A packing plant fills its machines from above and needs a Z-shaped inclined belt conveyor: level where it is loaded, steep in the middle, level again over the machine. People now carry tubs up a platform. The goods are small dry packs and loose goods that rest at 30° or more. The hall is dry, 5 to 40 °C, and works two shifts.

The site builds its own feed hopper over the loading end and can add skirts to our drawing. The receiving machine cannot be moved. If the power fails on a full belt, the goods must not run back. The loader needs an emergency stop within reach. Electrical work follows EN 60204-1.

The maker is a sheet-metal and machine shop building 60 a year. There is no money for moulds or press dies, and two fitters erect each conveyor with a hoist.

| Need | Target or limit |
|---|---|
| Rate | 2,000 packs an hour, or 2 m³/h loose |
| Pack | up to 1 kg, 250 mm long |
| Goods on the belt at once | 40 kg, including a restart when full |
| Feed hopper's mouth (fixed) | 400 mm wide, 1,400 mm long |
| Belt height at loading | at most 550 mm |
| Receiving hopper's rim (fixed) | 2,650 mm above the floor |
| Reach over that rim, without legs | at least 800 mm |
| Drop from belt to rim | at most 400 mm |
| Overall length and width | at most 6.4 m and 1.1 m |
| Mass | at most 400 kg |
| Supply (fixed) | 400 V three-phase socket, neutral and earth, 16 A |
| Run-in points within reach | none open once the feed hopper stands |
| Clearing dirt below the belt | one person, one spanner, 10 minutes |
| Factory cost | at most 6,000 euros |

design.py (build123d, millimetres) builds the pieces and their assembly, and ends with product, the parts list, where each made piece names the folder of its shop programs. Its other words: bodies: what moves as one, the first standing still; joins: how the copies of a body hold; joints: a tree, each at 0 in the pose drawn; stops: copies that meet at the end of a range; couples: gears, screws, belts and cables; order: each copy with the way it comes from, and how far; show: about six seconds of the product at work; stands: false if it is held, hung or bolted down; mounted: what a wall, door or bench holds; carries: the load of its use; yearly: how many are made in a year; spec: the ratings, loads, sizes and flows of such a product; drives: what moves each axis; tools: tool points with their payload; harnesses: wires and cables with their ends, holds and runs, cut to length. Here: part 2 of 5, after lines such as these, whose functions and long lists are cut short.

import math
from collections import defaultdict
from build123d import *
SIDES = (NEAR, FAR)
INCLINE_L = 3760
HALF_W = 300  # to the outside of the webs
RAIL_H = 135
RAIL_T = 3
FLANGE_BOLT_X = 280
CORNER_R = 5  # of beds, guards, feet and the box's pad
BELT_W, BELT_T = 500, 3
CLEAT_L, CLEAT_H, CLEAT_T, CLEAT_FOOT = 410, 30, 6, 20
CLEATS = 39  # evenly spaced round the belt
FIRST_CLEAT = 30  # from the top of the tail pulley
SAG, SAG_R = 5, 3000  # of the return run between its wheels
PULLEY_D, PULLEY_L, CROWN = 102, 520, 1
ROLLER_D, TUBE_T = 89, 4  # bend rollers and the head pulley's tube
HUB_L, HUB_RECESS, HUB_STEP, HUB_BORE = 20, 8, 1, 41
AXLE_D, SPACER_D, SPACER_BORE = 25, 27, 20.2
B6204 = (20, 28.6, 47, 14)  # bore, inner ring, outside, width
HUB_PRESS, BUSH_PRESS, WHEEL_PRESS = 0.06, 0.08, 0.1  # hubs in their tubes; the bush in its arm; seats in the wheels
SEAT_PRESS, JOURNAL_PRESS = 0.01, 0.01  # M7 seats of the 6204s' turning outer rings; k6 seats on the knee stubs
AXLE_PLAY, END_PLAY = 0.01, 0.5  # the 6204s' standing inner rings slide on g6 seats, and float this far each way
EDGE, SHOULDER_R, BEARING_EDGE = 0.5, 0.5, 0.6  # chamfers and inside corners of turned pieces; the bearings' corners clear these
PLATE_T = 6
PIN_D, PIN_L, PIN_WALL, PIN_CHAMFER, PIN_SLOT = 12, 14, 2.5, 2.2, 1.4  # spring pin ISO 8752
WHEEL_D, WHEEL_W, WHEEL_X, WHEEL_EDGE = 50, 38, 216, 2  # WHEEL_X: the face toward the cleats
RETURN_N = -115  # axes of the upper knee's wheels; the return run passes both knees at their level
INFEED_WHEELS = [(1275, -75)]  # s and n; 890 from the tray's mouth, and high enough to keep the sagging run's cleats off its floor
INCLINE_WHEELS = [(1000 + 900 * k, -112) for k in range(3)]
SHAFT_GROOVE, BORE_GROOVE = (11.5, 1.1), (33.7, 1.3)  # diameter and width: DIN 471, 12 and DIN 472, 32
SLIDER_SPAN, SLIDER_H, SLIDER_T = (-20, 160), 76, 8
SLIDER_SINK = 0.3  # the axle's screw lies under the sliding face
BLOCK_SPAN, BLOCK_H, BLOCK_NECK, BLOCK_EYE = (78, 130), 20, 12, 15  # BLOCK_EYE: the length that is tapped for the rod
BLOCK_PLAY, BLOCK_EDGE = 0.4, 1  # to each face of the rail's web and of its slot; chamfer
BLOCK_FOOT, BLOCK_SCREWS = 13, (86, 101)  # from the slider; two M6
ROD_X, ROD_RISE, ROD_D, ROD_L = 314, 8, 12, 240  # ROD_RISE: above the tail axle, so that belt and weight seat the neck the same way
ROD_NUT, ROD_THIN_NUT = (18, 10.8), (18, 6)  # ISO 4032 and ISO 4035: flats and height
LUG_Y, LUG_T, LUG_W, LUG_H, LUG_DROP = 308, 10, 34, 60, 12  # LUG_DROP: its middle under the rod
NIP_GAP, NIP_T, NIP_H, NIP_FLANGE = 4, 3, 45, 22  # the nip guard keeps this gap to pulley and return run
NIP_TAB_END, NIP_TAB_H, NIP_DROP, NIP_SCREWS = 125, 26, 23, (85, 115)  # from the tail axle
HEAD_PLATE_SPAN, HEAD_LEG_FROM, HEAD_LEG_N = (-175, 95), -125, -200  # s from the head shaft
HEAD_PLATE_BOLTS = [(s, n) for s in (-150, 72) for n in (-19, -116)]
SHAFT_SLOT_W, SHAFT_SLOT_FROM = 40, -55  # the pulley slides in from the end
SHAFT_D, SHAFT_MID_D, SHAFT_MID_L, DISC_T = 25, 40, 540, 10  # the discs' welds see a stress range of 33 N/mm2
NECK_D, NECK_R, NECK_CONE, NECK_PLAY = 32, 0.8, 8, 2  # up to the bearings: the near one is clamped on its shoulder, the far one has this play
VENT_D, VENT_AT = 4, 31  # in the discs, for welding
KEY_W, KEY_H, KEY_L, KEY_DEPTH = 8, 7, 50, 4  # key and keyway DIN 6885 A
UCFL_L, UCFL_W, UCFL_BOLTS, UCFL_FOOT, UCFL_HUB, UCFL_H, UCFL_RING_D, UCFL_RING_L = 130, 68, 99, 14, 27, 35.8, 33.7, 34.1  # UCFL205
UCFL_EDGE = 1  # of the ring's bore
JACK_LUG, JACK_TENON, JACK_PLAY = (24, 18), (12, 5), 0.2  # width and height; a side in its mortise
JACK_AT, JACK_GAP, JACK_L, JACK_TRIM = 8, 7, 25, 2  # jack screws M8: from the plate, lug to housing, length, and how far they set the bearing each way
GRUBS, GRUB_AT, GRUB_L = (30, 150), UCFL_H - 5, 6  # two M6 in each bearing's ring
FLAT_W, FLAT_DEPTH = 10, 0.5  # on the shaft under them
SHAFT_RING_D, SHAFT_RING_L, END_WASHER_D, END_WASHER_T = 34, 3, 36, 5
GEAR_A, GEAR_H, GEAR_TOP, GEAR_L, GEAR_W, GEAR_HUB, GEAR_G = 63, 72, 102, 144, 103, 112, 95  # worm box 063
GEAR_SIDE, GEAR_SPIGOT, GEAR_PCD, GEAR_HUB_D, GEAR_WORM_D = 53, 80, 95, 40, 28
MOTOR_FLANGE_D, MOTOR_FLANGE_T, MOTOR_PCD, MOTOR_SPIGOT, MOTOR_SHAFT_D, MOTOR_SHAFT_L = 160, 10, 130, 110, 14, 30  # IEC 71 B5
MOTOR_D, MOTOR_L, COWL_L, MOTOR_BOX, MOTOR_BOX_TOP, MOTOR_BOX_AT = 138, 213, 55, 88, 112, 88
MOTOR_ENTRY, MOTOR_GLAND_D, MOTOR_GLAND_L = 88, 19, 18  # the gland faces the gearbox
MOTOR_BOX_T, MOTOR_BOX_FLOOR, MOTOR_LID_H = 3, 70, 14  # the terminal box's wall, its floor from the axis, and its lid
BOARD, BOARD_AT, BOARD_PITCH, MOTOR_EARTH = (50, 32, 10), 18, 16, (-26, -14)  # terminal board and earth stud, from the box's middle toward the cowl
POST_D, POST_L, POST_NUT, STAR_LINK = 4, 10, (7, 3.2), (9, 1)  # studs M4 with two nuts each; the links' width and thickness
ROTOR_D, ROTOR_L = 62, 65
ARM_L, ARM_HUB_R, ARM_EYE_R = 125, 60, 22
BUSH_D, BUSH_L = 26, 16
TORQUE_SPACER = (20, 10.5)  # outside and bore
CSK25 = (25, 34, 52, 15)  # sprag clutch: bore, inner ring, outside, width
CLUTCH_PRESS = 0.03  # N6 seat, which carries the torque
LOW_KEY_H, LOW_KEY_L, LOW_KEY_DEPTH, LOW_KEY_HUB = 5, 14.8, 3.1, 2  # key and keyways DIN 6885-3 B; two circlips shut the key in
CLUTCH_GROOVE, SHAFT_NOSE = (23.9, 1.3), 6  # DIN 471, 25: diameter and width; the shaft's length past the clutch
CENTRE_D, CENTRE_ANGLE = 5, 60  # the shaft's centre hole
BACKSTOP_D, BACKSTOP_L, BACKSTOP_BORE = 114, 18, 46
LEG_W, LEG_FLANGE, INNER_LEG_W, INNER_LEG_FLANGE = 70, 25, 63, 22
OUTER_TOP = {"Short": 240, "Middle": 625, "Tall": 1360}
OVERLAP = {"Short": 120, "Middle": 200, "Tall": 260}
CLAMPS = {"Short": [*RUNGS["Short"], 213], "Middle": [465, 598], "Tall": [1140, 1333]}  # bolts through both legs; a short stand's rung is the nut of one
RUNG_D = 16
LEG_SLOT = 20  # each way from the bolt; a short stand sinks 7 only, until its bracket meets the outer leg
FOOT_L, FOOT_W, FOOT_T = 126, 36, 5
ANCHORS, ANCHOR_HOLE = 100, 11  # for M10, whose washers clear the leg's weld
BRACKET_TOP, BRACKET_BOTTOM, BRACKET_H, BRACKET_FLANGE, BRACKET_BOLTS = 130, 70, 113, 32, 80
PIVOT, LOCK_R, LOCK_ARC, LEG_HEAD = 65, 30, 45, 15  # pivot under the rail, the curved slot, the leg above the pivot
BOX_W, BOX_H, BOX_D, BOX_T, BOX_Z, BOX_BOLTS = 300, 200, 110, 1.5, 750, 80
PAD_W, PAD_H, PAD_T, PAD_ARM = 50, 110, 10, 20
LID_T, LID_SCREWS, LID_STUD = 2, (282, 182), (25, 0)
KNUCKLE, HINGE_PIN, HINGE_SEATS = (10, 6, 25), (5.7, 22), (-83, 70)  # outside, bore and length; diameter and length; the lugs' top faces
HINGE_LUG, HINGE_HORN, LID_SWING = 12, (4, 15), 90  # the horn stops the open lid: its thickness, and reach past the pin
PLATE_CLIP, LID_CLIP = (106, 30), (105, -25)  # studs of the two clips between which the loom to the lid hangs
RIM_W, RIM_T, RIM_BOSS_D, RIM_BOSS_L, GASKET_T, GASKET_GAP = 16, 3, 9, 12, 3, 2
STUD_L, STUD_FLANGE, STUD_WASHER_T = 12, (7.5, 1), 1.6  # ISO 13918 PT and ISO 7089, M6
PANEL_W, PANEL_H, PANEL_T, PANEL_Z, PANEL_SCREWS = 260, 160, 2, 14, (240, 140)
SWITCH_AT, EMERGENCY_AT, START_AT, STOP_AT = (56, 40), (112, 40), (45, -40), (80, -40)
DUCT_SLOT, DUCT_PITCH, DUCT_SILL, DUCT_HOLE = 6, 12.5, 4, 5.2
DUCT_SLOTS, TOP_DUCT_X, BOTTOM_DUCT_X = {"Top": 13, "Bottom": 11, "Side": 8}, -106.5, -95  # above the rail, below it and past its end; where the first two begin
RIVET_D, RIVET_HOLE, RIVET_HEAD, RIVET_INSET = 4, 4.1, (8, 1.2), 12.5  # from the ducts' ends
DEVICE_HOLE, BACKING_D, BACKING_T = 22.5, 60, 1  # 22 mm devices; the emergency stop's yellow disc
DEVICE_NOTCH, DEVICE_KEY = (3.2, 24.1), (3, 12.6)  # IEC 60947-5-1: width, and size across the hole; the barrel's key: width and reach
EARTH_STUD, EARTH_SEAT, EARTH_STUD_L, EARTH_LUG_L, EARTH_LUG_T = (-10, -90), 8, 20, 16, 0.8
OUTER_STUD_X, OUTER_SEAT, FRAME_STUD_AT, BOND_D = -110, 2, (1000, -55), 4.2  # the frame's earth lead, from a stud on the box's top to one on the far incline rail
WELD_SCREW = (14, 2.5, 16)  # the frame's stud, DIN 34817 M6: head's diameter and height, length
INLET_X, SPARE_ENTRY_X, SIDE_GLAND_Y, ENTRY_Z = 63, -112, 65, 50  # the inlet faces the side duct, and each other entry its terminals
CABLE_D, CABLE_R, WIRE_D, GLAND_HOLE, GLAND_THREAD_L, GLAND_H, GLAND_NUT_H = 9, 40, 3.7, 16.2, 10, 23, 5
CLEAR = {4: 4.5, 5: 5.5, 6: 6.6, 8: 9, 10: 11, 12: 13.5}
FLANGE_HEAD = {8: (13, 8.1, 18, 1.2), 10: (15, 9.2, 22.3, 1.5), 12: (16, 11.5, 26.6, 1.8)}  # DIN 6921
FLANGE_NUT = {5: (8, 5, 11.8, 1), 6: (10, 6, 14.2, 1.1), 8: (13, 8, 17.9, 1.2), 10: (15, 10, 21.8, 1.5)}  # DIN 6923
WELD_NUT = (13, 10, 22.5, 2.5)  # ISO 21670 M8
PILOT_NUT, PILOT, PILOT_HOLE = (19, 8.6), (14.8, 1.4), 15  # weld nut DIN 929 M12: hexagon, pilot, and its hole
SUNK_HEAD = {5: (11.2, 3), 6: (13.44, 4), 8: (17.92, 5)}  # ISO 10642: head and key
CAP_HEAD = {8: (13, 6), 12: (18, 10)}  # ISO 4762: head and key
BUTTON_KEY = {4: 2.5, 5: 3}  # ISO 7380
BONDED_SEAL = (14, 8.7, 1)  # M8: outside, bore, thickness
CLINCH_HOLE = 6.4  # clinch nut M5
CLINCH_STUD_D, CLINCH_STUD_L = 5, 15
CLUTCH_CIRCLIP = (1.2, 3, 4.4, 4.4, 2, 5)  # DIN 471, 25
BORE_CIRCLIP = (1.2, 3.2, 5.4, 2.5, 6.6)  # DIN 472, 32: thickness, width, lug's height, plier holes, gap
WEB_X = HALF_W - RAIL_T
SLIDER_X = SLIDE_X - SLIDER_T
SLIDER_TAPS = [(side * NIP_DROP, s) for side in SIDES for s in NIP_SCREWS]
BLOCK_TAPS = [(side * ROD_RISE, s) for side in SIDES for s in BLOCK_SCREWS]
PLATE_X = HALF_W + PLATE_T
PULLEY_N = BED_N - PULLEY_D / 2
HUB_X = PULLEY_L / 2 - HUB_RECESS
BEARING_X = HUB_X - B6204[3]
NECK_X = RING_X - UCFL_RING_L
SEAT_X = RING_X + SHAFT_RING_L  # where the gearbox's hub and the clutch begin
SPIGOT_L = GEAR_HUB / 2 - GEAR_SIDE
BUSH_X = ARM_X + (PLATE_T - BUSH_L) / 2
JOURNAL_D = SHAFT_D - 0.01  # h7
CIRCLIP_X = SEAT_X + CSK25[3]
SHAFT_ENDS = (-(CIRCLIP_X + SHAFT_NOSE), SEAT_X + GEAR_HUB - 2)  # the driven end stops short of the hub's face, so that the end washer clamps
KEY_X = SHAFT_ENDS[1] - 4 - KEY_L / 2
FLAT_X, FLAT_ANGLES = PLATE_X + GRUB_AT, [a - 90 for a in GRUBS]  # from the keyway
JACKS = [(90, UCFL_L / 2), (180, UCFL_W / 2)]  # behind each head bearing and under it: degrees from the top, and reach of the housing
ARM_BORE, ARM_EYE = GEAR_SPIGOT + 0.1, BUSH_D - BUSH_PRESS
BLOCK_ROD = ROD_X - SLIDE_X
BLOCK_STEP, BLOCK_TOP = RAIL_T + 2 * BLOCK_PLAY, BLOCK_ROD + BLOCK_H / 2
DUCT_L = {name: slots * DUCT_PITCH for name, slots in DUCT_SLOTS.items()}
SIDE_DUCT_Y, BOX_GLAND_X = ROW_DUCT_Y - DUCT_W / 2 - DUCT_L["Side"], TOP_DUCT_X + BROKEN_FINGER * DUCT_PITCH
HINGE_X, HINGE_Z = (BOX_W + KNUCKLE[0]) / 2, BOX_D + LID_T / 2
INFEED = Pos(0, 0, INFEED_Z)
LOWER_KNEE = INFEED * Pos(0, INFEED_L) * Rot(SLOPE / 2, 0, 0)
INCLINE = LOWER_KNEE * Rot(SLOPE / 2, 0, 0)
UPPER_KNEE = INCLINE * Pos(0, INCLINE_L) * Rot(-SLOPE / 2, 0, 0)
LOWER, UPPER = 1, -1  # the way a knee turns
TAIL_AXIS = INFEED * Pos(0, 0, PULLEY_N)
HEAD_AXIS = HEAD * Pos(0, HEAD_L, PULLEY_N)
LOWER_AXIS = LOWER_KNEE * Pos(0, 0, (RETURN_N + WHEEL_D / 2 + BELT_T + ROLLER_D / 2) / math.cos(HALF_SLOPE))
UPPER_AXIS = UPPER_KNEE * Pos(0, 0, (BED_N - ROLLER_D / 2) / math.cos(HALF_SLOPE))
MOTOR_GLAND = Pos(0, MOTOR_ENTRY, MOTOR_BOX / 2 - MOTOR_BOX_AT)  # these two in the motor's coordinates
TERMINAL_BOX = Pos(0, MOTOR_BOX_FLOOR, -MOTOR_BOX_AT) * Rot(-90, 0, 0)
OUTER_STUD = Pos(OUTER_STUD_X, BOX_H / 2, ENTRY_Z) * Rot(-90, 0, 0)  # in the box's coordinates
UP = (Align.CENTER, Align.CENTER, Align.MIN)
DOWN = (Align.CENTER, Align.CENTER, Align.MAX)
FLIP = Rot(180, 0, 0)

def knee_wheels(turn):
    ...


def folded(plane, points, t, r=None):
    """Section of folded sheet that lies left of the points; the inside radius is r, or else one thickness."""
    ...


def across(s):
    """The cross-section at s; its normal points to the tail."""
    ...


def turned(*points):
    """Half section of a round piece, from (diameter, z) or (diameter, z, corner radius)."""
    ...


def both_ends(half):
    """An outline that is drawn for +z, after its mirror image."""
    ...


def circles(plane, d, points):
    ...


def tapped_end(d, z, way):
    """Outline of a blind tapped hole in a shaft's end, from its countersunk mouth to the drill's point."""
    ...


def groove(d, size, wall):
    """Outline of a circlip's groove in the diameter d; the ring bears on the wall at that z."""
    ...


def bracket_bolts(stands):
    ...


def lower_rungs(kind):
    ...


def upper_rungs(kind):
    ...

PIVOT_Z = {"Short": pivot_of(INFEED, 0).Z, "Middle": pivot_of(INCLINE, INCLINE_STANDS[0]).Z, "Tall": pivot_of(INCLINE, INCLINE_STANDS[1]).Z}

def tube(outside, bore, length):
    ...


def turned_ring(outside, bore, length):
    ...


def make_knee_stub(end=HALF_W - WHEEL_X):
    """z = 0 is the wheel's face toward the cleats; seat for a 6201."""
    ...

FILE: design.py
def make_short_knee_stub():
    """Seats on a rail's web, and is the nut of that knee bolt."""
    return make_knee_stub(WEB_X - WHEEL_X)


# ---------------------------------------------------------------- rollers, tail pulley and take-up

def shell(d, crown):
    """A tube whose outer quarters taper by the crown, with a seat for a hub in each end."""
    bore, end, step = d - 2 * TUBE_T, PULLEY_L / 2, HUB_X - HUB_L
    seat = bore + 2 * HUB_STEP
    outside = [(d, end / 2), (d - crown, end - EDGE)] if crown else [(d, end - EDGE)]
    inside = [(bore, step), (seat, step, SHOULDER_R), (seat, end - 1), (seat + 1, end)]
    with BuildPart() as drum:
        revolve(turned(*both_ends(outside + [(d - crown - 2 * EDGE, end)]), *both_ends(inside)[::-1]), Axis.Z)
    return drum.part


def make_tail_tube():
    return shell(PULLEY_D, CROWN)


def make_roller_tube():
    return shell(ROLLER_D, 0)


def hub(tube_d):
    """z = 0 is the outer face; seat for a 6204."""
    d, seat, width = tube_d - 2 * TUBE_T + 2 * HUB_STEP + HUB_PRESS, B6204[2] - SEAT_PRESS, B6204[3]
    with BuildPart() as disc:
        revolve(turned((seat + 1, 0), (seat, -1), (seat, -width, SHOULDER_R), (HUB_BORE, -width), (HUB_BORE, EDGE - HUB_L), (HUB_BORE + 2 * EDGE, -HUB_L),
                       (d - 1, -HUB_L), (d, 2 - HUB_L), (d, -EDGE), (d - 2 * EDGE, 0)), Axis.Z)
    return disc.part


def make_tail_hub():
    return hub(PULLEY_D)


def make_roller_hub():
    return hub(ROLLER_D)


def axle(half):
    """Sliding seats for two 6204."""
    seat, shoulder = B6204[0] - AXLE_PLAY, BEARING_X - END_PLAY
    end = [(AXLE_D, shoulder - EDGE), (AXLE_D - 2 * EDGE, shoulder), (seat, shoulder, SHOULDER_R), (seat, half - EDGE), (seat - 2 * EDGE, half), *tapped_end(8, half, -1)]
    with BuildPart() as bar:
        revolve(turned(*both_ends(end)), Axis.Z)
    return bar.part


def make_tail_axle():
    return axle(SLIDER_X)


def make_roller_axle():
    return axle(HALF_W)


def make_tail_spacer():
    return turned_ring(SPACER_D, SPACER_BORE, SLIDER_X - HUB_X - END_PLAY)


def make_roller_spacer():
    return turned_ring(SPACER_D, SPACER_BORE, HALF_W - HUB_X - END_PLAY)


def make_slider():
    """Carries the tail axle inside the tail rail; z points outward from its sliding face. It is tapped for block and nip guard both ways up, and fits either side."""
    with BuildPart() as slider:
        with BuildSketch():
            with Locations((0, sum(SLIDER_SPAN) / 2)):
                RectangleRounded(SLIDER_H, SLIDER_SPAN[1] - SLIDER_SPAN[0], 8)
            with Locations(*BLOCK_TAPS):
                Circle(6 / 2, mode=Mode.SUBTRACT)
            with Locations(*SLIDER_TAPS):
                Circle(5 / 2, mode=Mode.SUBTRACT)
        extrude(amount=-SLIDER_T)
        CounterSinkHole(CLEAR[8] / 2, SUNK_HEAD[8][0] / 2 + SLIDER_SINK, counter_sink_angle=90)
    return slider.part


def make_nip_guard():
    """Shuts the wedge where the return run meets the tail pulley, and travels with the sliders. The origin is on the pulley's axis"""
    face, half = PULLEY_D / 2 + NIP_GAP, SLIDER_X - 3 * NIP_T
    back = face + NIP_T
    with BuildPart() as bar:
        extrude(folded(Plane.XY.offset(-NIP_DROP), [(half, face), (SLIDER_X, face), (SLIDER_X, NIP_TAB_END)], NIP_T), amount=NIP_TAB_H / 2, both=True)
        fillet(bar.edges().filter_by(Axis.X).group_by(Axis.Y)[-1], CORNER_R)
        extrude(circles(Plane.YZ, CLEAR[5], [(s, -NIP_DROP) for s in NIP_SCREWS]), amount=SLIDER_X, mode=Mode.SUBTRACT)
        mirror(about=Plane.YZ)
        extrude(folded(Plane.YZ, [(back - NIP_FLANGE, -NIP_H), (back, -NIP_H), (back, -NIP_T), (face + NIP_FLANGE, -NIP_T)], NIP_T), amount=half, both=True)
    return bar.part


def make_take_up_block():
    """A low foot, whose neck runs in the tail rail's slot, and an eye for the rod; placed as the slider."""
    start, end = BLOCK_SPAN
    with BuildPart() as block:
        with Locations((0, (start + end) / 2, BLOCK_STEP)):
            Box(BLOCK_H, end - start, BLOCK_FOOT - BLOCK_STEP, align=UP)
            Box(BLOCK_NECK, end - start, BLOCK_STEP, align=DOWN)
        with Locations((0, end - BLOCK_EYE / 2, BLOCK_FOOT)):
            Box(BLOCK_H, BLOCK_EYE, BLOCK_TOP - BLOCK_FOOT, align=UP)
        chamfer(block.edges().group_by(Axis.Z)[-1], BLOCK_EDGE)
        with Locations(*[(0, s, BLOCK_FOOT) for s in BLOCK_SCREWS]):
            CounterSinkHole(CLEAR[6] / 2, SUNK_HEAD[6][0] / 2, counter_sink_angle=90)
        with Locations(Pos(0, end, BLOCK_ROD) * Rot(-90, 0, 0)):
            Hole(ROD_D / 2)
    return block.part


def make_take_up_lug():
    """The origin is on the rail's web, level with the rod; x points up."""
    with BuildPart() as lug:
        with BuildSketch(Plane.XZ) as outline:
            with Locations((-LUG_DROP, 0)):
                Rectangle(LUG_H, LUG_W, align=(Align.CENTER, Align.MIN))
            fillet(outline.vertices().group_by(Axis.Y)[-1], CORNER_R)
            with Locations((0, ROD_X - WEB_X)):
                Circle(CLEAR[ROD_D] / 2, mode=Mode.SUBTRACT)
        extrude(amount=LUG_T / 2, both=True)
    return lug.part


# ---------------------------------------------------------------- head

def make_head_plate():
    """The origin is on the head shaft. The leg takes the torque pin of the gearbox or of the backstop."""
    back, front = HEAD_PLATE_SPAN
    corners = [(back, 0), (back, -RAIL_H), (HEAD_LEG_FROM, -RAIL_H), (HEAD_LEG_FROM, HEAD_LEG_N), (front, HEAD_LEG_N), (front, 0)]
    with BuildPart() as plate:
        with BuildSketch(Plane.YZ) as outline:
            Polygon(*[(s, n - PULLEY_N) for s, n in corners], align=None)
            fillet(outline.vertices(), 6)
            Circle(SHAFT_SLOT_W / 2, mode=Mode.SUBTRACT)
            with GridLocations(UCFL_BOLTS, 0, 2, 1):  # UCFL205
                Circle(PILOT_HOLE / 2, mode=Mode.SUBTRACT)
            with Locations(*[(s, n - PULLEY_N) for s, n in HEAD_PLATE_BOLTS]):
                Circle(CLEAR[10] / 2, mode=Mode.SUBTRACT)
            with Locations((0, -ARM_L)):  # the pin follows the shaft's height
                SlotCenterToCenter(2 * JACK_TRIM, CLEAR[10], rotation=90, mode=Mode.SUBTRACT)
            with Locations(*[Rot(0, 0, angle) * Pos(0, reach + JACK_GAP + LUG_T / 2) for angle, reach in JACKS]):
                Rectangle(JACK_TENON[0] + 2 * JACK_PLAY, LUG_T + 2 * JACK_PLAY, mode=Mode.SUBTRACT)
        extrude(amount=PLATE_T / 2, both=True)
    return plate.part


def make_jack_lug():
    """Its tenon places it in the head plate, whose face is z = 0; its screw sets the bearing, and backs it against the belt's pull"""
    with BuildPart() as lug:
        with BuildSketch(Plane.XZ) as outline:
            Rectangle(*JACK_LUG, align=(Align.CENTER, Align.MIN))
            fillet(outline.vertices().group_by(Axis.Y)[-1], CORNER_R)
            Rectangle(*JACK_TENON, align=(Align.CENTER, Align.MAX))
            with Locations((0, JACK_AT)):
                Circle(8 / 2, mode=Mode.SUBTRACT)
        extrude(amount=-LUG_T)
    return lug.part


def make_head_shaft():
    """z points to the gearbox; keyed shaft 25."""
    idle, driven = SHAFT_ENDS
    d, middle, clip = JOURNAL_D, SHAFT_MID_L / 2, CLUTCH_CIRCLIP[0]

    def neck(shoulder):
        return [(SHAFT_MID_D, middle), (NECK_D, middle + NECK_CONE, 2), (NECK_D, shoulder - EDGE), (NECK_D - 2 * EDGE, shoulder), (d, shoulder, NECK_R)]

    centre = [(0, idle + CENTRE_D / 2 / math.tan(math.radians(CENTRE_ANGLE / 2))), (CENTRE_D, idle)]
    grooves = groove(d, CLUTCH_GROOVE, CLUTCH_GROOVE[1] - clip - CIRCLIP_X) + groove(d, CLUTCH_GROOVE, clip - SEAT_X)
    idle_neck = [(size, -z, *r) for size, z, *r in neck(NECK_X - NECK_PLAY)[::-1]]
    with BuildPart() as shaft:
        revolve(turned(*centre, (d - 2, idle), (d, idle + 2), *grooves, *idle_neck, *neck(NECK_X), (d, driven - 2), (d - 2, driven), *tapped_end(8, driven, -1)), Axis.Z)
        with BuildSketch(Plane.YZ.offset(SHAFT_D / 2)):
            with Locations((0, KEY_X)):
                SlotOverall(KEY_L, KEY_W, rotation=90)
        extrude(amount=-KEY_DEPTH, mode=Mode.SUBTRACT)
        with BuildSketch(Plane.YZ.offset(SHAFT_D / 2)):  # the backstop's keyway runs out at the end
            SlotCenterPoint((0, idle), (0, -SEAT_X), KEY_W)
        extrude(amount=-LOW_KEY_DEPTH, mode=Mode.SUBTRACT)
        with Locations(*[Rot(0, 0, a) * Pos(SHAFT_D / 2, 0, side * FLAT_X) for a in FLAT_ANGLES for side in SIDES]):
            Box(2 * FLAT_DEPTH, SHAFT_D, FLAT_W, mode=Mode.SUBTRACT)  # the grub screws' burrs stay under the bearing's bore
    return shaft.part


def make_head_tube():
    return tube(ROLLER_D, ROLLER_D - 2 * TUBE_T, PULLEY_L)


def make_head_disc():
    with BuildPart() as disc:
        add(turned_ring(ROLLER_D - 2 * TUBE_T - 0.2, SHAFT_MID_D + 0.1, DISC_T))
        with Locations((VENT_AT, 0)):
            Hole(VENT_D / 2)
    return disc.part


def make_lagging():
    with BuildPart() as sleeve:
        revolve(turned(*both_ends([(PULLEY_D, PULLEY_L / 4), (PULLEY_D - CROWN, PULLEY_L / 2), (ROLLER_D, PULLEY_L / 2)])), Axis.Z)
    return sleeve.part


def make_shaft_ring():
    return turned_ring(SHAFT_RING_D, SHAFT_D + 0.2, SHAFT_RING_L)


def make_end_washer():
    return turned_ring(END_WASHER_D, CLEAR[8], END_WASHER_T)


def make_torque_spacer():
    return turned_ring(*TORQUE_SPACER, BUSH_X - PLATE_X)


def arm_bolts():
    return [p.position for p in PolarLocations(GEAR_PCD / 2, 4, 45)]


def make_torque_arm():
    """Sits on the side spigot of the worm box 063, or on the backstop's."""
    lean = math.asin((ARM_HUB_R - ARM_EYE_R) / ARM_L)
    flank = [(-ARM_HUB_R * math.sin(lean), ARM_HUB_R * math.cos(lean)), (-ARM_L - ARM_EYE_R * math.sin(lean), ARM_EYE_R * math.cos(lean))]
    with BuildPart() as arm:
        with BuildSketch():
            Polygon(*flank, *[(x, -y) for x, y in flank[::-1]], align=None)
            Circle(ARM_HUB_R)
            Circle(ARM_BORE / 2, mode=Mode.SUBTRACT)
            with Locations((-ARM_L, 0)):
                Circle(ARM_EYE_R)
                Circle(ARM_EYE / 2, mode=Mode.SUBTRACT)
            with Locations(*arm_bolts()):
                Circle(CLEAR[8] / 2, mode=Mode.SUBTRACT)
        extrude(amount=PLATE_T)
    return arm.part


def make_backstop_housing():
    """Seat for a CSK25P, against a shoulder. Spigot and tapped circle are the worm box's, so that it takes the same torque arm"""
    seat, width = CSK25[2] - CLUTCH_PRESS, CSK25[3]
    inside = [(seat + 1, 0), (seat, 1), (seat, width, SHOULDER_R), (BACKSTOP_BORE, width), (BACKSTOP_BORE, BACKSTOP_L - EDGE), (BACKSTOP_BORE + 2 * EDGE, BACKSTOP_L)]
    outside = [(GEAR_SPIGOT - 2 * EDGE, 0), (GEAR_SPIGOT, EDGE), (GEAR_SPIGOT, SPIGOT_L), (BACKSTOP_D - 2 * EDGE, SPIGOT_L), (BACKSTOP_D, SPIGOT_L + EDGE),
               (BACKSTOP_D, BACKSTOP_L - EDGE), (BACKSTOP_D - 2 * EDGE, BACKSTOP_L)]
    with BuildPart() as housing:
        revolve(turned(*outside, *inside[::-1]), Axis.Z)
        with Locations(*arm_bolts()):
            Hole(8 / 2)
    return housing.part


# ---------------------------------------------------------------- stands

def leg_section(width, flange):
    return folded(Plane.XY, [(flange, width / 2), (0, width / 2), (0, -width / 2), (flange, -width / 2)], RAIL_T)


def make_outer_leg(kind):
    with BuildPart() as leg:
        extrude(leg_section(LEG_W, LEG_FLANGE), amount=OUTER_TOP[kind] - FOOT_T)
        extrude(circles(Plane.YZ, CLEAR[8], [(0, z - FOOT_T) for z in CLAMPS[kind] + lower_rungs(kind)]), amount=RAIL_T, mode=Mode.SUBTRACT)
    return leg.part


def make_inner_leg(kind, box=False):
    bottom = OUTER_TOP[kind] - OVERLAP[kind]
    holes = [PIVOT_Z[kind], PIVOT_Z[kind] - LOCK_R, *[z for z in upper_rungs(kind) if z not in CLAMPS[kind]]] + [BOX_Z + k * BOX_BOLTS / 2 for k in (-1, 1) if box]
    with BuildPart() as leg:
        extrude(leg_section(INNER_LEG_W, INNER_LEG_FLANGE), amount=PIVOT_Z[kind] + LEG_HEAD - bottom)
        with BuildSketch(Plane.YZ):
            with Locations(*[(0, z - bottom) for z in holes]):
                Circle(CLEAR[8] / 2)
            with Locations(*[(0, z - bottom) for z in CLAMPS[kind]]):
                SlotCenterToCenter(2 * LEG_SLOT, CLEAR[8], rotation=90)
        extrude(amount=RAIL_T, mode=Mode.SUBTRACT)
    return leg.part


def make_rung(half):
    with BuildPart() as rung:
        revolve(turned(*both_ends([(RUNG_D, half), *tapped_end(8, half, -1)])), Axis.Z)
    return rung.part


def make_foot():
    with BuildPart() as foot:
        with BuildSketch():
            RectangleRounded(FOOT_W, FOOT_L, CORNER_R)
            with GridLocations(0, ANCHORS, 1, 2):
                Circle(ANCHOR_HOLE / 2, mode=Mode.SUBTRACT)
        extrude(amount=FOOT_T)
    return foot.part


def make_bracket():
    """The origin is on the rail's outer bottom edge."""
    flank = [(BRACKET_BOTTOM / 2, -BRACKET_H), (BRACKET_TOP / 2, -6 * RAIL_T), (BRACKET_TOP / 2, 0)]
    with BuildPart() as bracket:
        extrude(folded(Plane.XZ, [(BRACKET_FLANGE, 0), (0, 0), (0, -BRACKET_H)], RAIL_T), amount=BRACKET_TOP / 2, both=True)
        with BuildSketch(Plane.YZ) as outline:
            Polygon(*flank, *[(-y, z) for y, z in flank[::-1]], align=None)
            fillet(outline.vertices().group_by(Axis.Y)[0], 6)
            with Locations((0, -PIVOT)):
                Circle(CLEAR[8] / 2, mode=Mode.SUBTRACT)
            with BuildLine(mode=Mode.PRIVATE) as swing:
                CenterArc((0, -PIVOT), LOCK_R, -90 - LOCK_ARC, 2 * LOCK_ARC)
            SlotArc(swing.edge(), CLEAR[8], mode=Mode.SUBTRACT)
        extrude(amount=BRACKET_FLANGE, mode=Mode.INTERSECT)
        with Locations(*[(HALF_W - FLANGE_BOLT_X, s) for s in bracket_bolts([0])]):
            Hole(CLEAR[8] / 2)
    return bracket.part


# ---------------------------------------------------------------- belt

def belt_line(depth):
    """The closed path at a depth from the belt's back, from the top of the tail pulley the way it runs."""
    def pulley(axis, d):
        return Vector(axis.position.Y, axis.position.Z), -(d / 2 + depth)

    def wheel(frame, s, n):
        centre = (frame * Pos(0, s, n)).position
        return Vector(centre.Y, centre.Z), WHEEL_D / 2 + BELT_T - depth

    def return_run(frame, start, wheels):
        run = []
        for before, at in zip([start] + wheels[::-1], wheels[::-1]):
            midway = Pos((Vector(0, *before) + Vector(0, *at)) / 2)
            run += [pulley(frame * midway * Pos(0, 0, WHEEL_D / 2 + BELT_T - SAG + SAG_R), 2 * SAG_R), wheel(frame, *at)]
        return run

    rounds = [pulley(TAIL_AXIS, PULLEY_D), *[wheel(LOWER_KNEE, *p) for p in knee_wheels(LOWER)], pulley(UPPER_AXIS, ROLLER_D), pulley(HEAD_AXIS, PULLEY_D),
              *[wheel(UPPER_KNEE, *p) for p in knee_wheels(UPPER)[::-1]], *return_run(INCLINE, (INCLINE_L, RETURN_N), INCLINE_WHEELS),
              pulley(LOWER_AXIS, ROLLER_D), *[wheel(INFEED, *p) for p in INFEED_WHEELS]]
    rounds = [(centre - rounds[0][0], r) for centre, r in rounds]
    runs = []
    for (a, ra), (b, rb) in zip(rounds, rounds[1:] + rounds[:1]):
        heading = math.atan2((b - a).Y, (b - a).X) - math.asin((rb - ra) / (b - a).length)
        left = Vector(-math.sin(heading), math.cos(heading))
        runs.append((a - left * ra, b - left * rb))
    edges = []
    for (start, end), (following, _) in zip(runs, runs[1:] + runs[:1]):
        edges += [Edge.make_line(start, end), Edge.make_tangent_arc(end, end - start, following)]
    return edges


def cleat_places():
    edges, places = belt_line(BELT_T / 2), []
    pitch = sum(edge.length for edge in edges) / CLEATS
    for k in range(CLEATS):
        left = FIRST_CLEAT + k * pitch
        for edge in edges:
            if left <= edge.length:
                way = edge % (left / edge.length)
                places.append(Pos(edge @ (left / edge.length)) * Rot(0, 0, math.degrees(math.atan2(way.Y, way.X))))
                break
            left -= edge.length
    return places


def make_belt():
    """The origin is on the tail pulley's axis."""
    band, places = Face(Wire(belt_line(BELT_T)), [Wire(belt_line(0))]), cleat_places()
    face = BELT_T / 2
    flank = [(CLEAT_FOOT / 2, 0), (CLEAT_FOOT / 2, face + 1.5), (CLEAT_T / 2 + 1, face + 6), (CLEAT_T / 2, face + CLEAT_H)]
    with BuildPart() as belt:
        extrude(Plane.YZ * band, amount=BELT_W / 2, both=True)
        with BuildSketch(Plane.YZ):
            with Locations(*places):
                Polygon(*flank, *[(-s, n) for s, n in flank[::-1]], align=None)
        extrude(amount=CLEAT_L / 2, both=True)
    return belt.part

# ---------------------------------------------------------------- bought drive parts

def make_gearbox_case():
    """Output along y through the origin, worm along x above it, motor flange at -x."""
    foot, waist, rib = 8, 66, 74
    with BuildPart() as case:
        with BuildSketch(Plane.XZ):
            with Locations((0, (GEAR_TOP - GEAR_H) / 2)):
                RectangleRounded(GEAR_L, GEAR_TOP + GEAR_H, 6)
        extrude(amount=waist / 2, both=True)
        with Locations((0, 0, -GEAR_H), (0, 0, GEAR_TOP - foot)):
            Box(GEAR_L, GEAR_W, foot, align=UP)
        with GridLocations(100, 85, 2, 2):
            Hole(8.5 / 2)
        with Locations(*[(0, 0, GEAR_A + 11 * k) for k in range(3)]):
            Box(GEAR_L, rib, 3)  # cooling ribs
        with Locations(*[(k * (GEAR_L / 2 - 2), 0, -GEAR_H) for k in (-1, 1)]):
            Box(4, rib, GEAR_TOP + GEAR_H, align=UP)
        with Locations(Rot(90, 0, 0)):
            Cylinder(GEAR_PCD / 2 + 2, 2 * GEAR_SIDE)
            with PolarLocations(GEAR_PCD / 2, 8):
                Cylinder(8, 2 * GEAR_SIDE)
            Cylinder(GEAR_SPIGOT / 2, GEAR_HUB)
        with Locations(*[Pos(0, k * GEAR_SIDE) * Rot(90, 0, 0) for k in (-1, 1)]):
            with PolarLocations(GEAR_PCD / 2, 8):
                Hole(8 / 2, 14)
        with Locations(Pos(-GEAR_G, 0, GEAR_A) * Rot(0, 90, 0)):
            Cylinder(30, GEAR_G + GEAR_L / 2 + 3, align=UP)  # neck and end cap
            Cylinder(MOTOR_FLANGE_D / 2, MOTOR_FLANGE_T, align=UP)
            Cylinder(MOTOR_SPIGOT / 2, 4, align=UP, mode=Mode.SUBTRACT)
            Cylinder(GEAR_WORM_D / 2 + 0.1, GEAR_G + GEAR_L / 2 - 6, align=UP, mode=Mode.SUBTRACT)
            with PolarLocations(MOTOR_PCD / 2, 4, 45):
                Hole(CLEAR[8] / 2, MOTOR_FLANGE_T)
        with BuildSketch(Plane.XY.offset(GEAR_TOP)):
            RegularPolygon(7, 6, major_radius=False)  # vent plug
        extrude(amount=9)
        with Locations(Rot(90, 0, 0)):
            Hole(GEAR_HUB_D / 2 + 0.1)
            Cylinder(GEAR_A - GEAR_WORM_D / 2 + 1, 24.4, mode=Mode.SUBTRACT)  # room of the worm wheel
    return case.part


def make_gearbox_wheel():
    with BuildPart() as wheel:
        with Locations(Rot(90, 0, 0)):
            Cylinder(GEAR_HUB_D / 2, GEAR_HUB)
            Cylinder(GEAR_A - GEAR_WORM_D / 2 - 0.3, 24)
            Hole(SHAFT_D / 2)
        Box(KEY_W, GEAR_HUB, SHAFT_D / 2 + 3.3, align=UP, mode=Mode.SUBTRACT)
    return wheel.part


def make_gearbox_worm():
    """Placed as the motor."""
    with BuildPart() as worm:
        with Locations((0, 0, 4)):
            Cylinder(GEAR_WORM_D / 2, GEAR_G + GEAR_L / 2 - 10.2, align=UP)
            Cylinder(MOTOR_SHAFT_D / 2, MOTOR_SHAFT_L - 2, align=UP, mode=Mode.SUBTRACT)
            Box(5, MOTOR_SHAFT_D / 2 + 2.3, MOTOR_SHAFT_L - 2, align=(Align.CENTER, Align.MIN, Align.MIN), mode=Mode.SUBTRACT)
    return worm.part


def terminal_room(plane):
    with BuildSketch(plane) as room:
        RectangleRounded(MOTOR_BOX - 2 * MOTOR_BOX_T, MOTOR_BOX - 2 * MOTOR_BOX_T, CORNER_R)
    return room.sketch


def make_motor_housing():
    """The flange's face is z = 0, the shaft points to +z, the terminal box to +y."""
    front, back = -36, COWL_L - MOTOR_L
    with BuildPart() as housing:
        with BuildSketch(Plane.XY.offset(front)):
            Circle(MOTOR_D / 2 - 8)
            with PolarLocations(MOTOR_D / 2 - 6, 36, 5):
                Rectangle(12, 2.5)  # fins
        extrude(amount=back - front)
        with Locations((0, 0, front)):
            Cylinder(MOTOR_D / 2 - 3, 12, align=DOWN)  # end shield
            Cylinder(107 / 2, -front, align=UP)
        Cylinder(MOTOR_FLANGE_D / 2, MOTOR_FLANGE_T, align=DOWN)
        Cylinder(MOTOR_SPIGOT / 2, 3.5, align=UP)
        with PolarLocations(MOTOR_PCD / 2, 4, 45):
            Hole(10 / 2, MOTOR_FLANGE_T)
        rim = Plane(TERMINAL_BOX).offset(MOTOR_BOX_TOP - MOTOR_LID_H - MOTOR_BOX_FLOOR)
        with BuildSketch(rim):
            RectangleRounded(MOTOR_BOX, MOTOR_BOX, 8)  # terminal box
        extrude(amount=45 + MOTOR_LID_H - MOTOR_BOX_TOP)
        extrude(terminal_room(Plane(TERMINAL_BOX)), amount=MOTOR_BOX_TOP, mode=Mode.SUBTRACT)
        with Locations(MOTOR_GLAND):
            Cylinder(MOTOR_GLAND_D / 2, MOTOR_GLAND_L, align=UP)
            Cylinder(CABLE_D / 2, 2 * MOTOR_GLAND_L, mode=Mode.SUBTRACT)
        Hole(MOTOR_SHAFT_D / 2 + 0.1)
        with Locations((0, 0, -MOTOR_BOX_AT)):
            Cylinder(ROTOR_D / 2 + 0.3, ROTOR_L + 0.2, mode=Mode.SUBTRACT)
    return housing.part


def make_motor_lid():
    """Of the terminal box; z = 0 is its top."""
    with BuildPart() as lid:
        with BuildSketch():
            RectangleRounded(MOTOR_BOX + 6, MOTOR_BOX + 6, 10)
        extrude(amount=-MOTOR_LID_H)
        extrude(terminal_room(Plane.XY.offset(-MOTOR_BOX_T)), amount=-MOTOR_LID_H, mode=Mode.SUBTRACT)
        with GridLocations(MOTOR_BOX - 14, MOTOR_BOX - 14, 2, 2):
            Hole(4, 2)  # lid screws
    return lid.part


def motor_posts():
    """Where the lugs lie, from the middle of the terminal box's floor."""
    phases = {mark: (k * BOARD_PITCH, BOARD_AT - BOARD_PITCH / 2, BOARD[2] + POST_NUT[1]) for k, mark in enumerate(("U1", "V1", "W1"), -1)}
    return phases | {"PE": (*MOTOR_EARTH, POST_NUT[1])}


def make_motor_board():
    with BuildPart() as board:
        with Locations((0, BOARD_AT)):
            Box(*BOARD, align=UP)
        fillet(board.edges().filter_by(Axis.Z), 2)
    return board.part


def make_motor_post():
    """A stud with its two nuts; a lug or the star link lies between these, on z = 0"""
    with BuildPart() as post:
        with Locations((0, 0, -POST_NUT[1])):
            Cylinder(POST_D / 2, POST_L, align=UP)
        with Locations(FLIP, Pos(0, 0, STAR_LINK[1])):
            add(hexagon(*POST_NUT))
    return post.part


def make_star_point():
    """The studs W2, U2 and V2 with the link that joins them for 400 V"""
    with BuildPart() as star:
        with BuildSketch():
            SlotCenterToCenter(2 * BOARD_PITCH, STAR_LINK[0])
        extrude(amount=STAR_LINK[1])
        with GridLocations(BOARD_PITCH, 0, 3, 1):
            add(make_motor_post())
    return star.part


def make_motor_cowl():
    with BuildPart() as cowl:
        with Locations((0, 0, -MOTOR_L)):
            Cylinder(MOTOR_D / 2, COWL_L, align=UP)
        fillet(cowl.edges().group_by(Axis.Z)[0], 14)
        offset(amount=-1.5, openings=cowl.faces().sort_by(Axis.Z)[-1])
        with BuildSketch(Plane.XY.offset(-MOTOR_L)):  # air grille
            for r in (46, 34, 22):
                Circle(r + 2)
                Circle(r - 2, mode=Mode.SUBTRACT)
            with PolarLocations(0, 3):
                Rectangle(MOTOR_D, 6, mode=Mode.SUBTRACT)
        extrude(amount=2, mode=Mode.SUBTRACT)
    return cowl.part


def make_motor_shaft():
    with BuildPart() as shaft:
        with Locations((0, 0, MOTOR_SHAFT_L)):
            Cylinder(MOTOR_SHAFT_D / 2, MOTOR_SHAFT_L + MOTOR_L - 14, align=DOWN)
        chamfer(shaft.edges().group_by(Axis.Z)[-1], 0.7)
        with Locations((0, MOTOR_SHAFT_D / 2 - 0.5, MOTOR_SHAFT_L / 2 + 1)):
            Box(5, 5, 20)  # key
        with Locations((0, 0, -MOTOR_BOX_AT)):
            Cylinder(ROTOR_D / 2, ROTOR_L)
        with Locations((0, 0, COWL_L / 2 - MOTOR_L)):
            Cylinder(14, 22)  # fan
            with PolarLocations(32, 7):
                Box(42, 3, 22)
    return shaft.part


def make_flange_bearing_housing():
    lean = math.asin((UCFL_W - (UCFL_L - UCFL_BOLTS)) / UCFL_BOLTS)
    ear = (UCFL_L - UCFL_BOLTS) / 2
    flank = [(UCFL_BOLTS / 2 + ear * math.sin(lean), ear * math.cos(lean)), (UCFL_W / 2 * math.sin(lean), UCFL_W / 2 * math.cos(lean))]
    flank += [(-x, y) for x, y in flank[::-1]]
    with BuildPart() as housing:
        with BuildSketch():
            Polygon(*flank, *[(-x, -y) for x, y in flank], align=None)
            Circle(UCFL_W / 2)
            with GridLocations(UCFL_BOLTS, 0, 2, 1):
                Circle(ear)
                Circle(16 / 2, mode=Mode.SUBTRACT)
        extrude(amount=UCFL_FOOT)
        with Locations((0, 0, UCFL_FOOT)):
            Cone(UCFL_W / 2 - 2, UCFL_W / 2 - 3, UCFL_HUB - UCFL_FOOT, align=UP)
        with Locations(Pos(0, 0, 20) * Rot(-90, 0, 0)):
            Cylinder(3.5, UCFL_W / 2 + 4, align=UP)  # grease nipple
            Cylinder(2.2, UCFL_W / 2 + 8, align=UP)
        Hole(UCFL_RING_D / 2 + 0.05)
        Hole(29, 7.5)  # hollow back
        with Locations((0, 0, UCFL_HUB)):
            Hole(23, 3)  # seal
    return housing.part


def grub_places(r):
    return [Rot(0, 0, a) * Pos(r, 0, GRUB_AT) * Rot(0, 90, 0) for a in GRUBS]


def make_flange_bearing_ring():
    with BuildPart() as ring:
        with Locations((0, 0, UCFL_H - UCFL_RING_L)):
            add(tube(UCFL_RING_D, SHAFT_D, UCFL_RING_L))
        chamfer(ring.edges().filter_by(GeomType.CIRCLE).group_by(SortBy.RADIUS)[0], UCFL_EDGE)
        with Locations(*grub_places(UCFL_RING_D / 2)):
            Hole(6 / 2, GRUB_L)
    return ring.part


def make_outer_ring(size):
    with BuildPart() as ring:
        add(tube(size[2], size[1] + 0.1, size[3]))
        chamfer(ring.edges().filter_by(GeomType.CIRCLE).group_by(SortBy.RADIUS)[-1], BEARING_EDGE)
    return ring.part


def make_inner_ring(size):
    with BuildPart() as ring:
        add(tube(size[1], size[0], size[3]))
        chamfer(ring.edges().filter_by(GeomType.CIRCLE).group_by(SortBy.RADIUS)[0], BEARING_EDGE)
    return ring.part


def make_clutch_outer():
    with BuildPart() as ring:
        add(make_outer_ring(CSK25))
        with Locations(Pos(0, 0, CSK25[3]), FLIP):
            Hole(BACKSTOP_BORE / 2, 0.5)  # the shields lie under the rings' faces
    return ring.part


def make_clutch_inner():
    with BuildPart() as ring:
        add(make_inner_ring(CSK25))
        Box(CSK25[0] / 2 + LOW_KEY_HUB, KEY_W, CSK25[3], align=(Align.MIN, Align.CENTER, Align.MIN), mode=Mode.SUBTRACT)
    return ring.part


def make_rubber_bush():
    with BuildPart() as bush:
        revolve(turned((10.2, 0), (16, 0), (16, 2), (BUSH_D, 2), (BUSH_D, BUSH_L - 2), (16, BUSH_L - 2), (16, BUSH_L), (10.2, BUSH_L)), Axis.Z)
    return bush.part


# ---------------------------------------------------------------- fasteners

def hexagon(flats, height, flange_d=0, flange_t=0):
    with BuildPart() as head:
        with BuildSketch():
            RegularPolygon(flats / 2, 6, major_radius=False)
        extrude(amount=height)
        Cone(0.475 * flats + 1.732 * height, 0.475 * flats, height, align=UP, mode=Mode.INTERSECT)
        if flange_d:
            revolve(turned((0, 0), (flange_d, 0), (flange_d, flange_t), (flats - 1, 2 * flange_t), (0, 2 * flange_t)), Axis.Z)
    return head.part


def shank(d, length):
    return [(0, -length), (d - 1.2, -length), (d, 0.6 - length)]


def make_flange_bolt(d, length):
    with BuildPart() as bolt:
        add(hexagon(*FLANGE_HEAD[d]))
        revolve(turned(*shank(d, length), (d, 0), (0, 0)), Axis.Z)
    return bolt.part


def nut(d, *sizes):
    with BuildPart() as body:
        add(hexagon(*sizes))
        Hole(d / 2)
    return body.part


def make_flange_nut(d):
    return nut(d, *FLANGE_NUT[d])


def make_weld_nut():
    return nut(8, *WELD_NUT)


def make_pilot_weld_nut():
    with BuildPart() as body:
        add(hexagon(*PILOT_NUT))
        Cylinder(PILOT[0] / 2, PILOT[1], align=DOWN)
        Hole(12 / 2)
    return body.part


def make_take_up_nut():
    return nut(ROD_D, *ROD_NUT)


def make_take_up_lock_nut():
    return nut(ROD_D, *ROD_THIN_NUT)


def make_take_up_rod():
    with BuildPart() as rod:
        revolve(turned(*shank(ROD_D, ROD_L), (ROD_D, 0), (0, 0)), Axis.Z)
    return rod.part


def socket_screw(d, length, head, key, depth):
    with BuildPart() as screw:
        revolve(turned(*shank(d, length), *head, (0, head[-1][1])), Axis.Z)
        with BuildSketch(Plane.XY.offset(head[-1][1])):
            RegularPolygon(key / 2, 6, major_radius=False)
        extrude(amount=-depth, mode=Mode.SUBTRACT)
    return screw.part


def make_cap_screw(d, length):
    head, key = CAP_HEAD[d]
    return socket_screw(d, length, [(d, 0), (head, 0), (head, d - EDGE), (head - 2 * EDGE, d)], key, d / 2)


def make_grub_screw():
    return socket_screw(6, GRUB_L, [(6, 0)], 3, 2.3)


def make_motor_bolt():
    with BuildPart() as bolt:
        add(hexagon(13, 5.3))
        revolve(turned(*shank(8, 30), (8, 0), (0, 0)), Axis.Z)
    return bolt.part


def make_sunk_screw(d, length):
    head, key = SUNK_HEAD[d]
    return socket_screw(d, length, [(d, (d - head) / 2), (head, 0)], key, 0.7 * key)


def make_button_screw(d, length):
    dome = [(1, 0), (1.9, 0), (1.9, 0.08), (1.72, 0.22), (1.3, 0.42), (0.76, 0.55)]  # ISO 7380, in diameters
    return socket_screw(d, length, [(d * width, d * height) for width, height in dome], BUTTON_KEY[d], 0.4 * d)


def make_clinch_nut():
    """The knurl that bites into the sheet is left off"""
    with BuildPart() as clinch:
        revolve(turned((5, -0.9), (CLINCH_HOLE, -0.9), (CLINCH_HOLE, 0), (8.7, 0), (8.7, 2), (5, 2)), Axis.Z)
    return clinch.part


def make_clinch_stud(length=CLINCH_STUD_L):
    """z = 0 is flush with the sheet's far face. The head that is pressed into the sheet is left off"""
    d = CLINCH_STUD_D
    with BuildPart() as stud:
        revolve(turned((0, 0), (d, 0), (d, length - EDGE), (d - 2 * EDGE, length), (0, length)), Axis.Z)
    return stud.part


def make_spring_pin():
    """The slot lies in the line of the load. Free, the pin is 0.5 to 0.8 larger than its hole; it is drawn as it sits"""
    tip, bore = PIN_D - PIN_WALL, PIN_D - 2 * PIN_WALL
    with BuildPart() as pin:
        revolve(turned((bore, 0), (tip, 0), (PIN_D, -PIN_CHAMFER), (PIN_D, PIN_CHAMFER - PIN_L), (tip, -PIN_L), (bore, -PIN_L)), Axis.Z)
        Box(PIN_SLOT, PIN_D, PIN_L, align=(Align.CENTER, Align.MAX, Align.MAX), mode=Mode.SUBTRACT)
    return pin.part


def make_bonded_seal():
    """Steel ring and rubber lip as one, tightened"""
    return tube(*BONDED_SEAL)


def make_guard_washer():
    return tube(21, 8.4, RAIL_T)


def make_shaft_circlip(sizes, seat):
    t, width, lug, lug_w, eye, gap = sizes
    inner = seat[0] / 2  # it sits on the groove's floor
    eye_x = gap / 2 + lug_w / 2  # from the middle to a plier hole
    with BuildPart() as ring:
        with BuildSketch() as flat:
            with Locations((0, 0.2 * width)):
                Circle(inner + 0.8 * width)  # off centre: the ring thins towards its lugs
            with Locations((-eye_x, -0.6 * inner), (eye_x, -0.6 * inner)):
                Rectangle(lug_w, inner + lug, align=(Align.CENTER, Align.MAX))
            Circle(inner + lug, mode=Mode.INTERSECT)
            Circle(inner, mode=Mode.SUBTRACT)
            Rectangle(gap, inner + 2 * lug, align=(Align.CENTER, Align.MAX), mode=Mode.SUBTRACT)
            fillet(flat.vertices(), 0.15 * width)
            down = math.sqrt((inner + lug - eye) ** 2 - eye_x**2)
            with Locations((-eye_x, -down), (eye_x, -down)):
                Circle(eye / 2, mode=Mode.SUBTRACT)  # for the pliers
        extrude(amount=t)
    return ring.part


def make_bore_circlip():
    t, width, lug, eye, gap = BORE_CIRCLIP
    outer = BORE_GROOVE[0] / 2  # it presses on the groove's floor
    reach, eye_x = outer - lug + eye, gap / 2 + eye  # a plier hole from the middle of the ring, and of the gap
    turn = math.asin(eye_x / reach)
    with BuildPart() as ring:
        with BuildSketch() as flat:
            Circle(outer + width)
            with Locations((0, -0.2 * width)):
                Circle(outer - 0.8 * width, mode=Mode.SUBTRACT)  # off centre: the ring thins towards its lugs
            with Locations(Location((0, 0, 0), (0, 0, math.degrees(turn)))):
                with Locations((-gap / 4, -outer)):
                    Rectangle(2 * eye + gap / 2, 2 * lug)
            mirror(about=Plane.YZ)
            Circle(outer, mode=Mode.INTERSECT)
            Rectangle(gap, 2 * outer, align=(Align.CENTER, Align.MAX), mode=Mode.SUBTRACT)
            fillet(flat.vertices(), 0.2 * width)
            with Locations(*[(side * eye_x, -reach * math.cos(turn)) for side in (-1, 1)]):
                Circle(eye / 2, mode=Mode.SUBTRACT)  # for the pliers
        extrude(amount=t)
    return ring.part


def make_key():
    with BuildPart() as key:
        with BuildSketch():
            SlotOverall(KEY_L, KEY_W)
        extrude(amount=KEY_H)
        chamfer(key.edges().filter_by(Plane.XY), 0.3)
    return key.part


def make_low_key():
    with BuildPart() as key:
        Box(LOW_KEY_L, KEY_W, LOW_KEY_H, align=UP)
        chamfer(key.edges().filter_by(Axis.X), 0.3)
    return key.part


# ---------------------------------------------------------------- bought electrics

def hinge_seats():
    """In the box's coordinates, with z up the pins and y toward the box's back."""
    return [Pos(HINGE_X, y, HINGE_Z) * Rot(-90, 0, 0) for y in HINGE_SEATS]


def hinge_lug():
    r, (thick, reach) = KNUCKLE[0] / 2, HINGE_HORN
    with BuildPart() as lug:
        with BuildSketch():
            Circle(r - EDGE)
            with Locations((0, GASKET_GAP + LID_T / 2)):
                Rectangle(2 * r, HINGE_LUG, align=(Align.CENTER, Align.MIN))
            with Locations((LID_T / 2, -reach)):
                Rectangle(thick, reach + r, align=(Align.MIN, Align.MIN))
        extrude(amount=-HINGE_LUG)
        Cylinder(HINGE_PIN[0] / 2, HINGE_PIN[1], align=UP)
        chamfer(lug.edges().group_by(Axis.Z)[-1], EDGE)
    return lug.part


def make_box():
    """The origin is the middle of its back, y up."""
    with BuildPart() as box:
        with BuildSketch():
            RectangleRounded(BOX_W, BOX_H, 4)
        extrude(amount=BOX_D - GASKET_GAP)
        with Locations((0, 0, BOX_T)):
            Box(BOX_W - 2 * BOX_T, BOX_H - 2 * BOX_T, BOX_D - GASKET_GAP - RIM_T - BOX_T, align=UP, mode=Mode.SUBTRACT)
            Box(BOX_W - 2 * RIM_W, BOX_H - 2 * RIM_W, BOX_D, align=UP, mode=Mode.SUBTRACT)  # leaves the sealing rim
        with Locations((0, 0, BOX_D)):
            with GridLocations(*LID_SCREWS, 2, 2):
                Cylinder(RIM_BOSS_D / 2, RIM_BOSS_L, align=DOWN)  # blind, so that no screw passes the seal; the lid stops on them
        with GridLocations(*PANEL_SCREWS, 2, 2):
            Cylinder(6, PANEL_Z, align=UP)
        with Locations(EARTH_STUD):
            Cylinder(6, EARTH_SEAT, align=UP)
            Cylinder(6 / 2, EARTH_STUD_L, align=UP)
        with Locations(OUTER_STUD):
            Cylinder(6, OUTER_SEAT, align=UP)
            Cylinder(6 / 2, STUD_L, align=UP)
        for z, screws in ((PANEL_Z, PANEL_SCREWS), (BOX_D, LID_SCREWS)):
            with Locations((0, 0, z)):
                with GridLocations(*screws, 2, 2):
                    Hole(5 / 2, 10)
        with GridLocations(0, BOX_BOLTS, 1, 2):
            Hole(8.4 / 2)  # under the bonded seals' lips
        extrude(circles(across(BOX_H / 2), GLAND_HOLE, [(BOX_GLAND_X, ENTRY_Z)]), amount=BOX_T, mode=Mode.SUBTRACT)
        extrude(circles(across(-BOX_H / 2), 50.4, [(INLET_X, ENTRY_Z)]), amount=-BOX_T, mode=Mode.SUBTRACT)
        extrude(circles(across(-BOX_H / 2), GLAND_HOLE, [(SPARE_ENTRY_X, ENTRY_Z)]), amount=-BOX_T, mode=Mode.SUBTRACT)
        extrude(circles(Plane.YZ.offset(-BOX_W / 2), GLAND_HOLE, [(SIDE_GLAND_Y, ENTRY_Z)]), amount=BOX_T, mode=Mode.SUBTRACT)
        with Locations(*hinge_seats()):
            add(hinge_lug())
    return box.part


def make_box_pad():
    """Holds the box off its leg, clear of the rung's bolt. Its arms reach the box's side walls, and take a blow on the emergency stop."""
    with BuildPart() as pad:
        with BuildSketch() as outline:
            Rectangle(PAD_W, PAD_H)
            with GridLocations(0, PAD_H - PAD_ARM, 1, 2):
                Rectangle(BOX_W, PAD_ARM)
            fillet(outline.vertices(), CORNER_R)
            with GridLocations(0, BOX_BOLTS, 1, 2):
                Circle(CLEAR[10] / 2, mode=Mode.SUBTRACT)
        extrude(amount=-PAD_T)
    return pad.part


def device_hole():
    """The 22 mm cut-out of IEC 60947-5-1, whose notch keeps the device from turning."""
    with BuildSketch() as hole:
        Circle(DEVICE_HOLE / 2)
        Rectangle(DEVICE_NOTCH[0], DEVICE_NOTCH[1] - DEVICE_HOLE / 2, align=(Align.CENTER, Align.MIN))
    return hole.sketch


def make_box_lid():
    with BuildPart() as lid:
        with BuildSketch():
            RectangleRounded(BOX_W, BOX_H, 4)
            with GridLocations(*LID_SCREWS, 2, 2):
                Circle(CLEAR[5] / 2, mode=Mode.SUBTRACT)
            with Locations(SWITCH_AT, EMERGENCY_AT, START_AT, STOP_AT):
                add(device_hole(), mode=Mode.SUBTRACT)
            with Locations(LID_CLIP):
                Circle(CLINCH_STUD_D / 2, mode=Mode.SUBTRACT)
        extrude(amount=LID_T)
    return lid.part


def make_lid_knuckle():
    return tube(*KNUCKLE)


def make_lid_gasket():
    """Stuck under the lid, and drawn at its free thickness."""
    with BuildPart() as gasket:
        with BuildSketch():
            RectangleRounded(BOX_W, BOX_H, 4)
            RectangleRounded(BOX_W - 2 * RIM_W, BOX_H - 2 * RIM_W, 4, mode=Mode.SUBTRACT)
            with GridLocations(*LID_SCREWS, 2, 2):
                Circle((RIM_BOSS_D + 1) / 2, mode=Mode.SUBTRACT)
        extrude(amount=GASKET_T)
    return gasket.part


def make_weld_stud(d, flange, seat):
    with BuildPart() as stud:
        revolve(turned((0, 0), (flange, 0), (flange, seat), (d, seat), (d, STUD_L - EDGE), (d - 2 * EDGE, STUD_L), (0, STUD_L)), Axis.Z)
    return stud.part


def make_weld_screw():
    """Its head is projection welded behind the rail's web, whose outside is z = 0."""
    head, height, length = WELD_SCREW
    with BuildPart() as screw:
        with Locations((0, 0, -RAIL_T)):
            Cylinder(head / 2, height, align=DOWN)
            Cylinder(6 / 2, length, align=UP)
        chamfer(screw.edges().group_by(Axis.Z)[-1], EDGE)
    return screw.part


def make_earth_washer():
    return tube(12, 6.4, STUD_WASHER_T)


def make_backing_disc():
    with BuildPart() as disc:
        Cylinder(BACKING_D / 2, BACKING_T, align=UP)
        extrude(device_hole(), amount=BACKING_T, mode=Mode.SUBTRACT)
    return disc.part


def duct_rivets(name):
    return [Pos(x, 0) for x in (RIVET_INSET, DUCT_L[name] - RIVET_INSET)]


def duct_slots(name):
    return [Pos((k + 0.5) * DUCT_PITCH, 0, DUCT_SILL) for k in range(DUCT_SLOTS[name])]
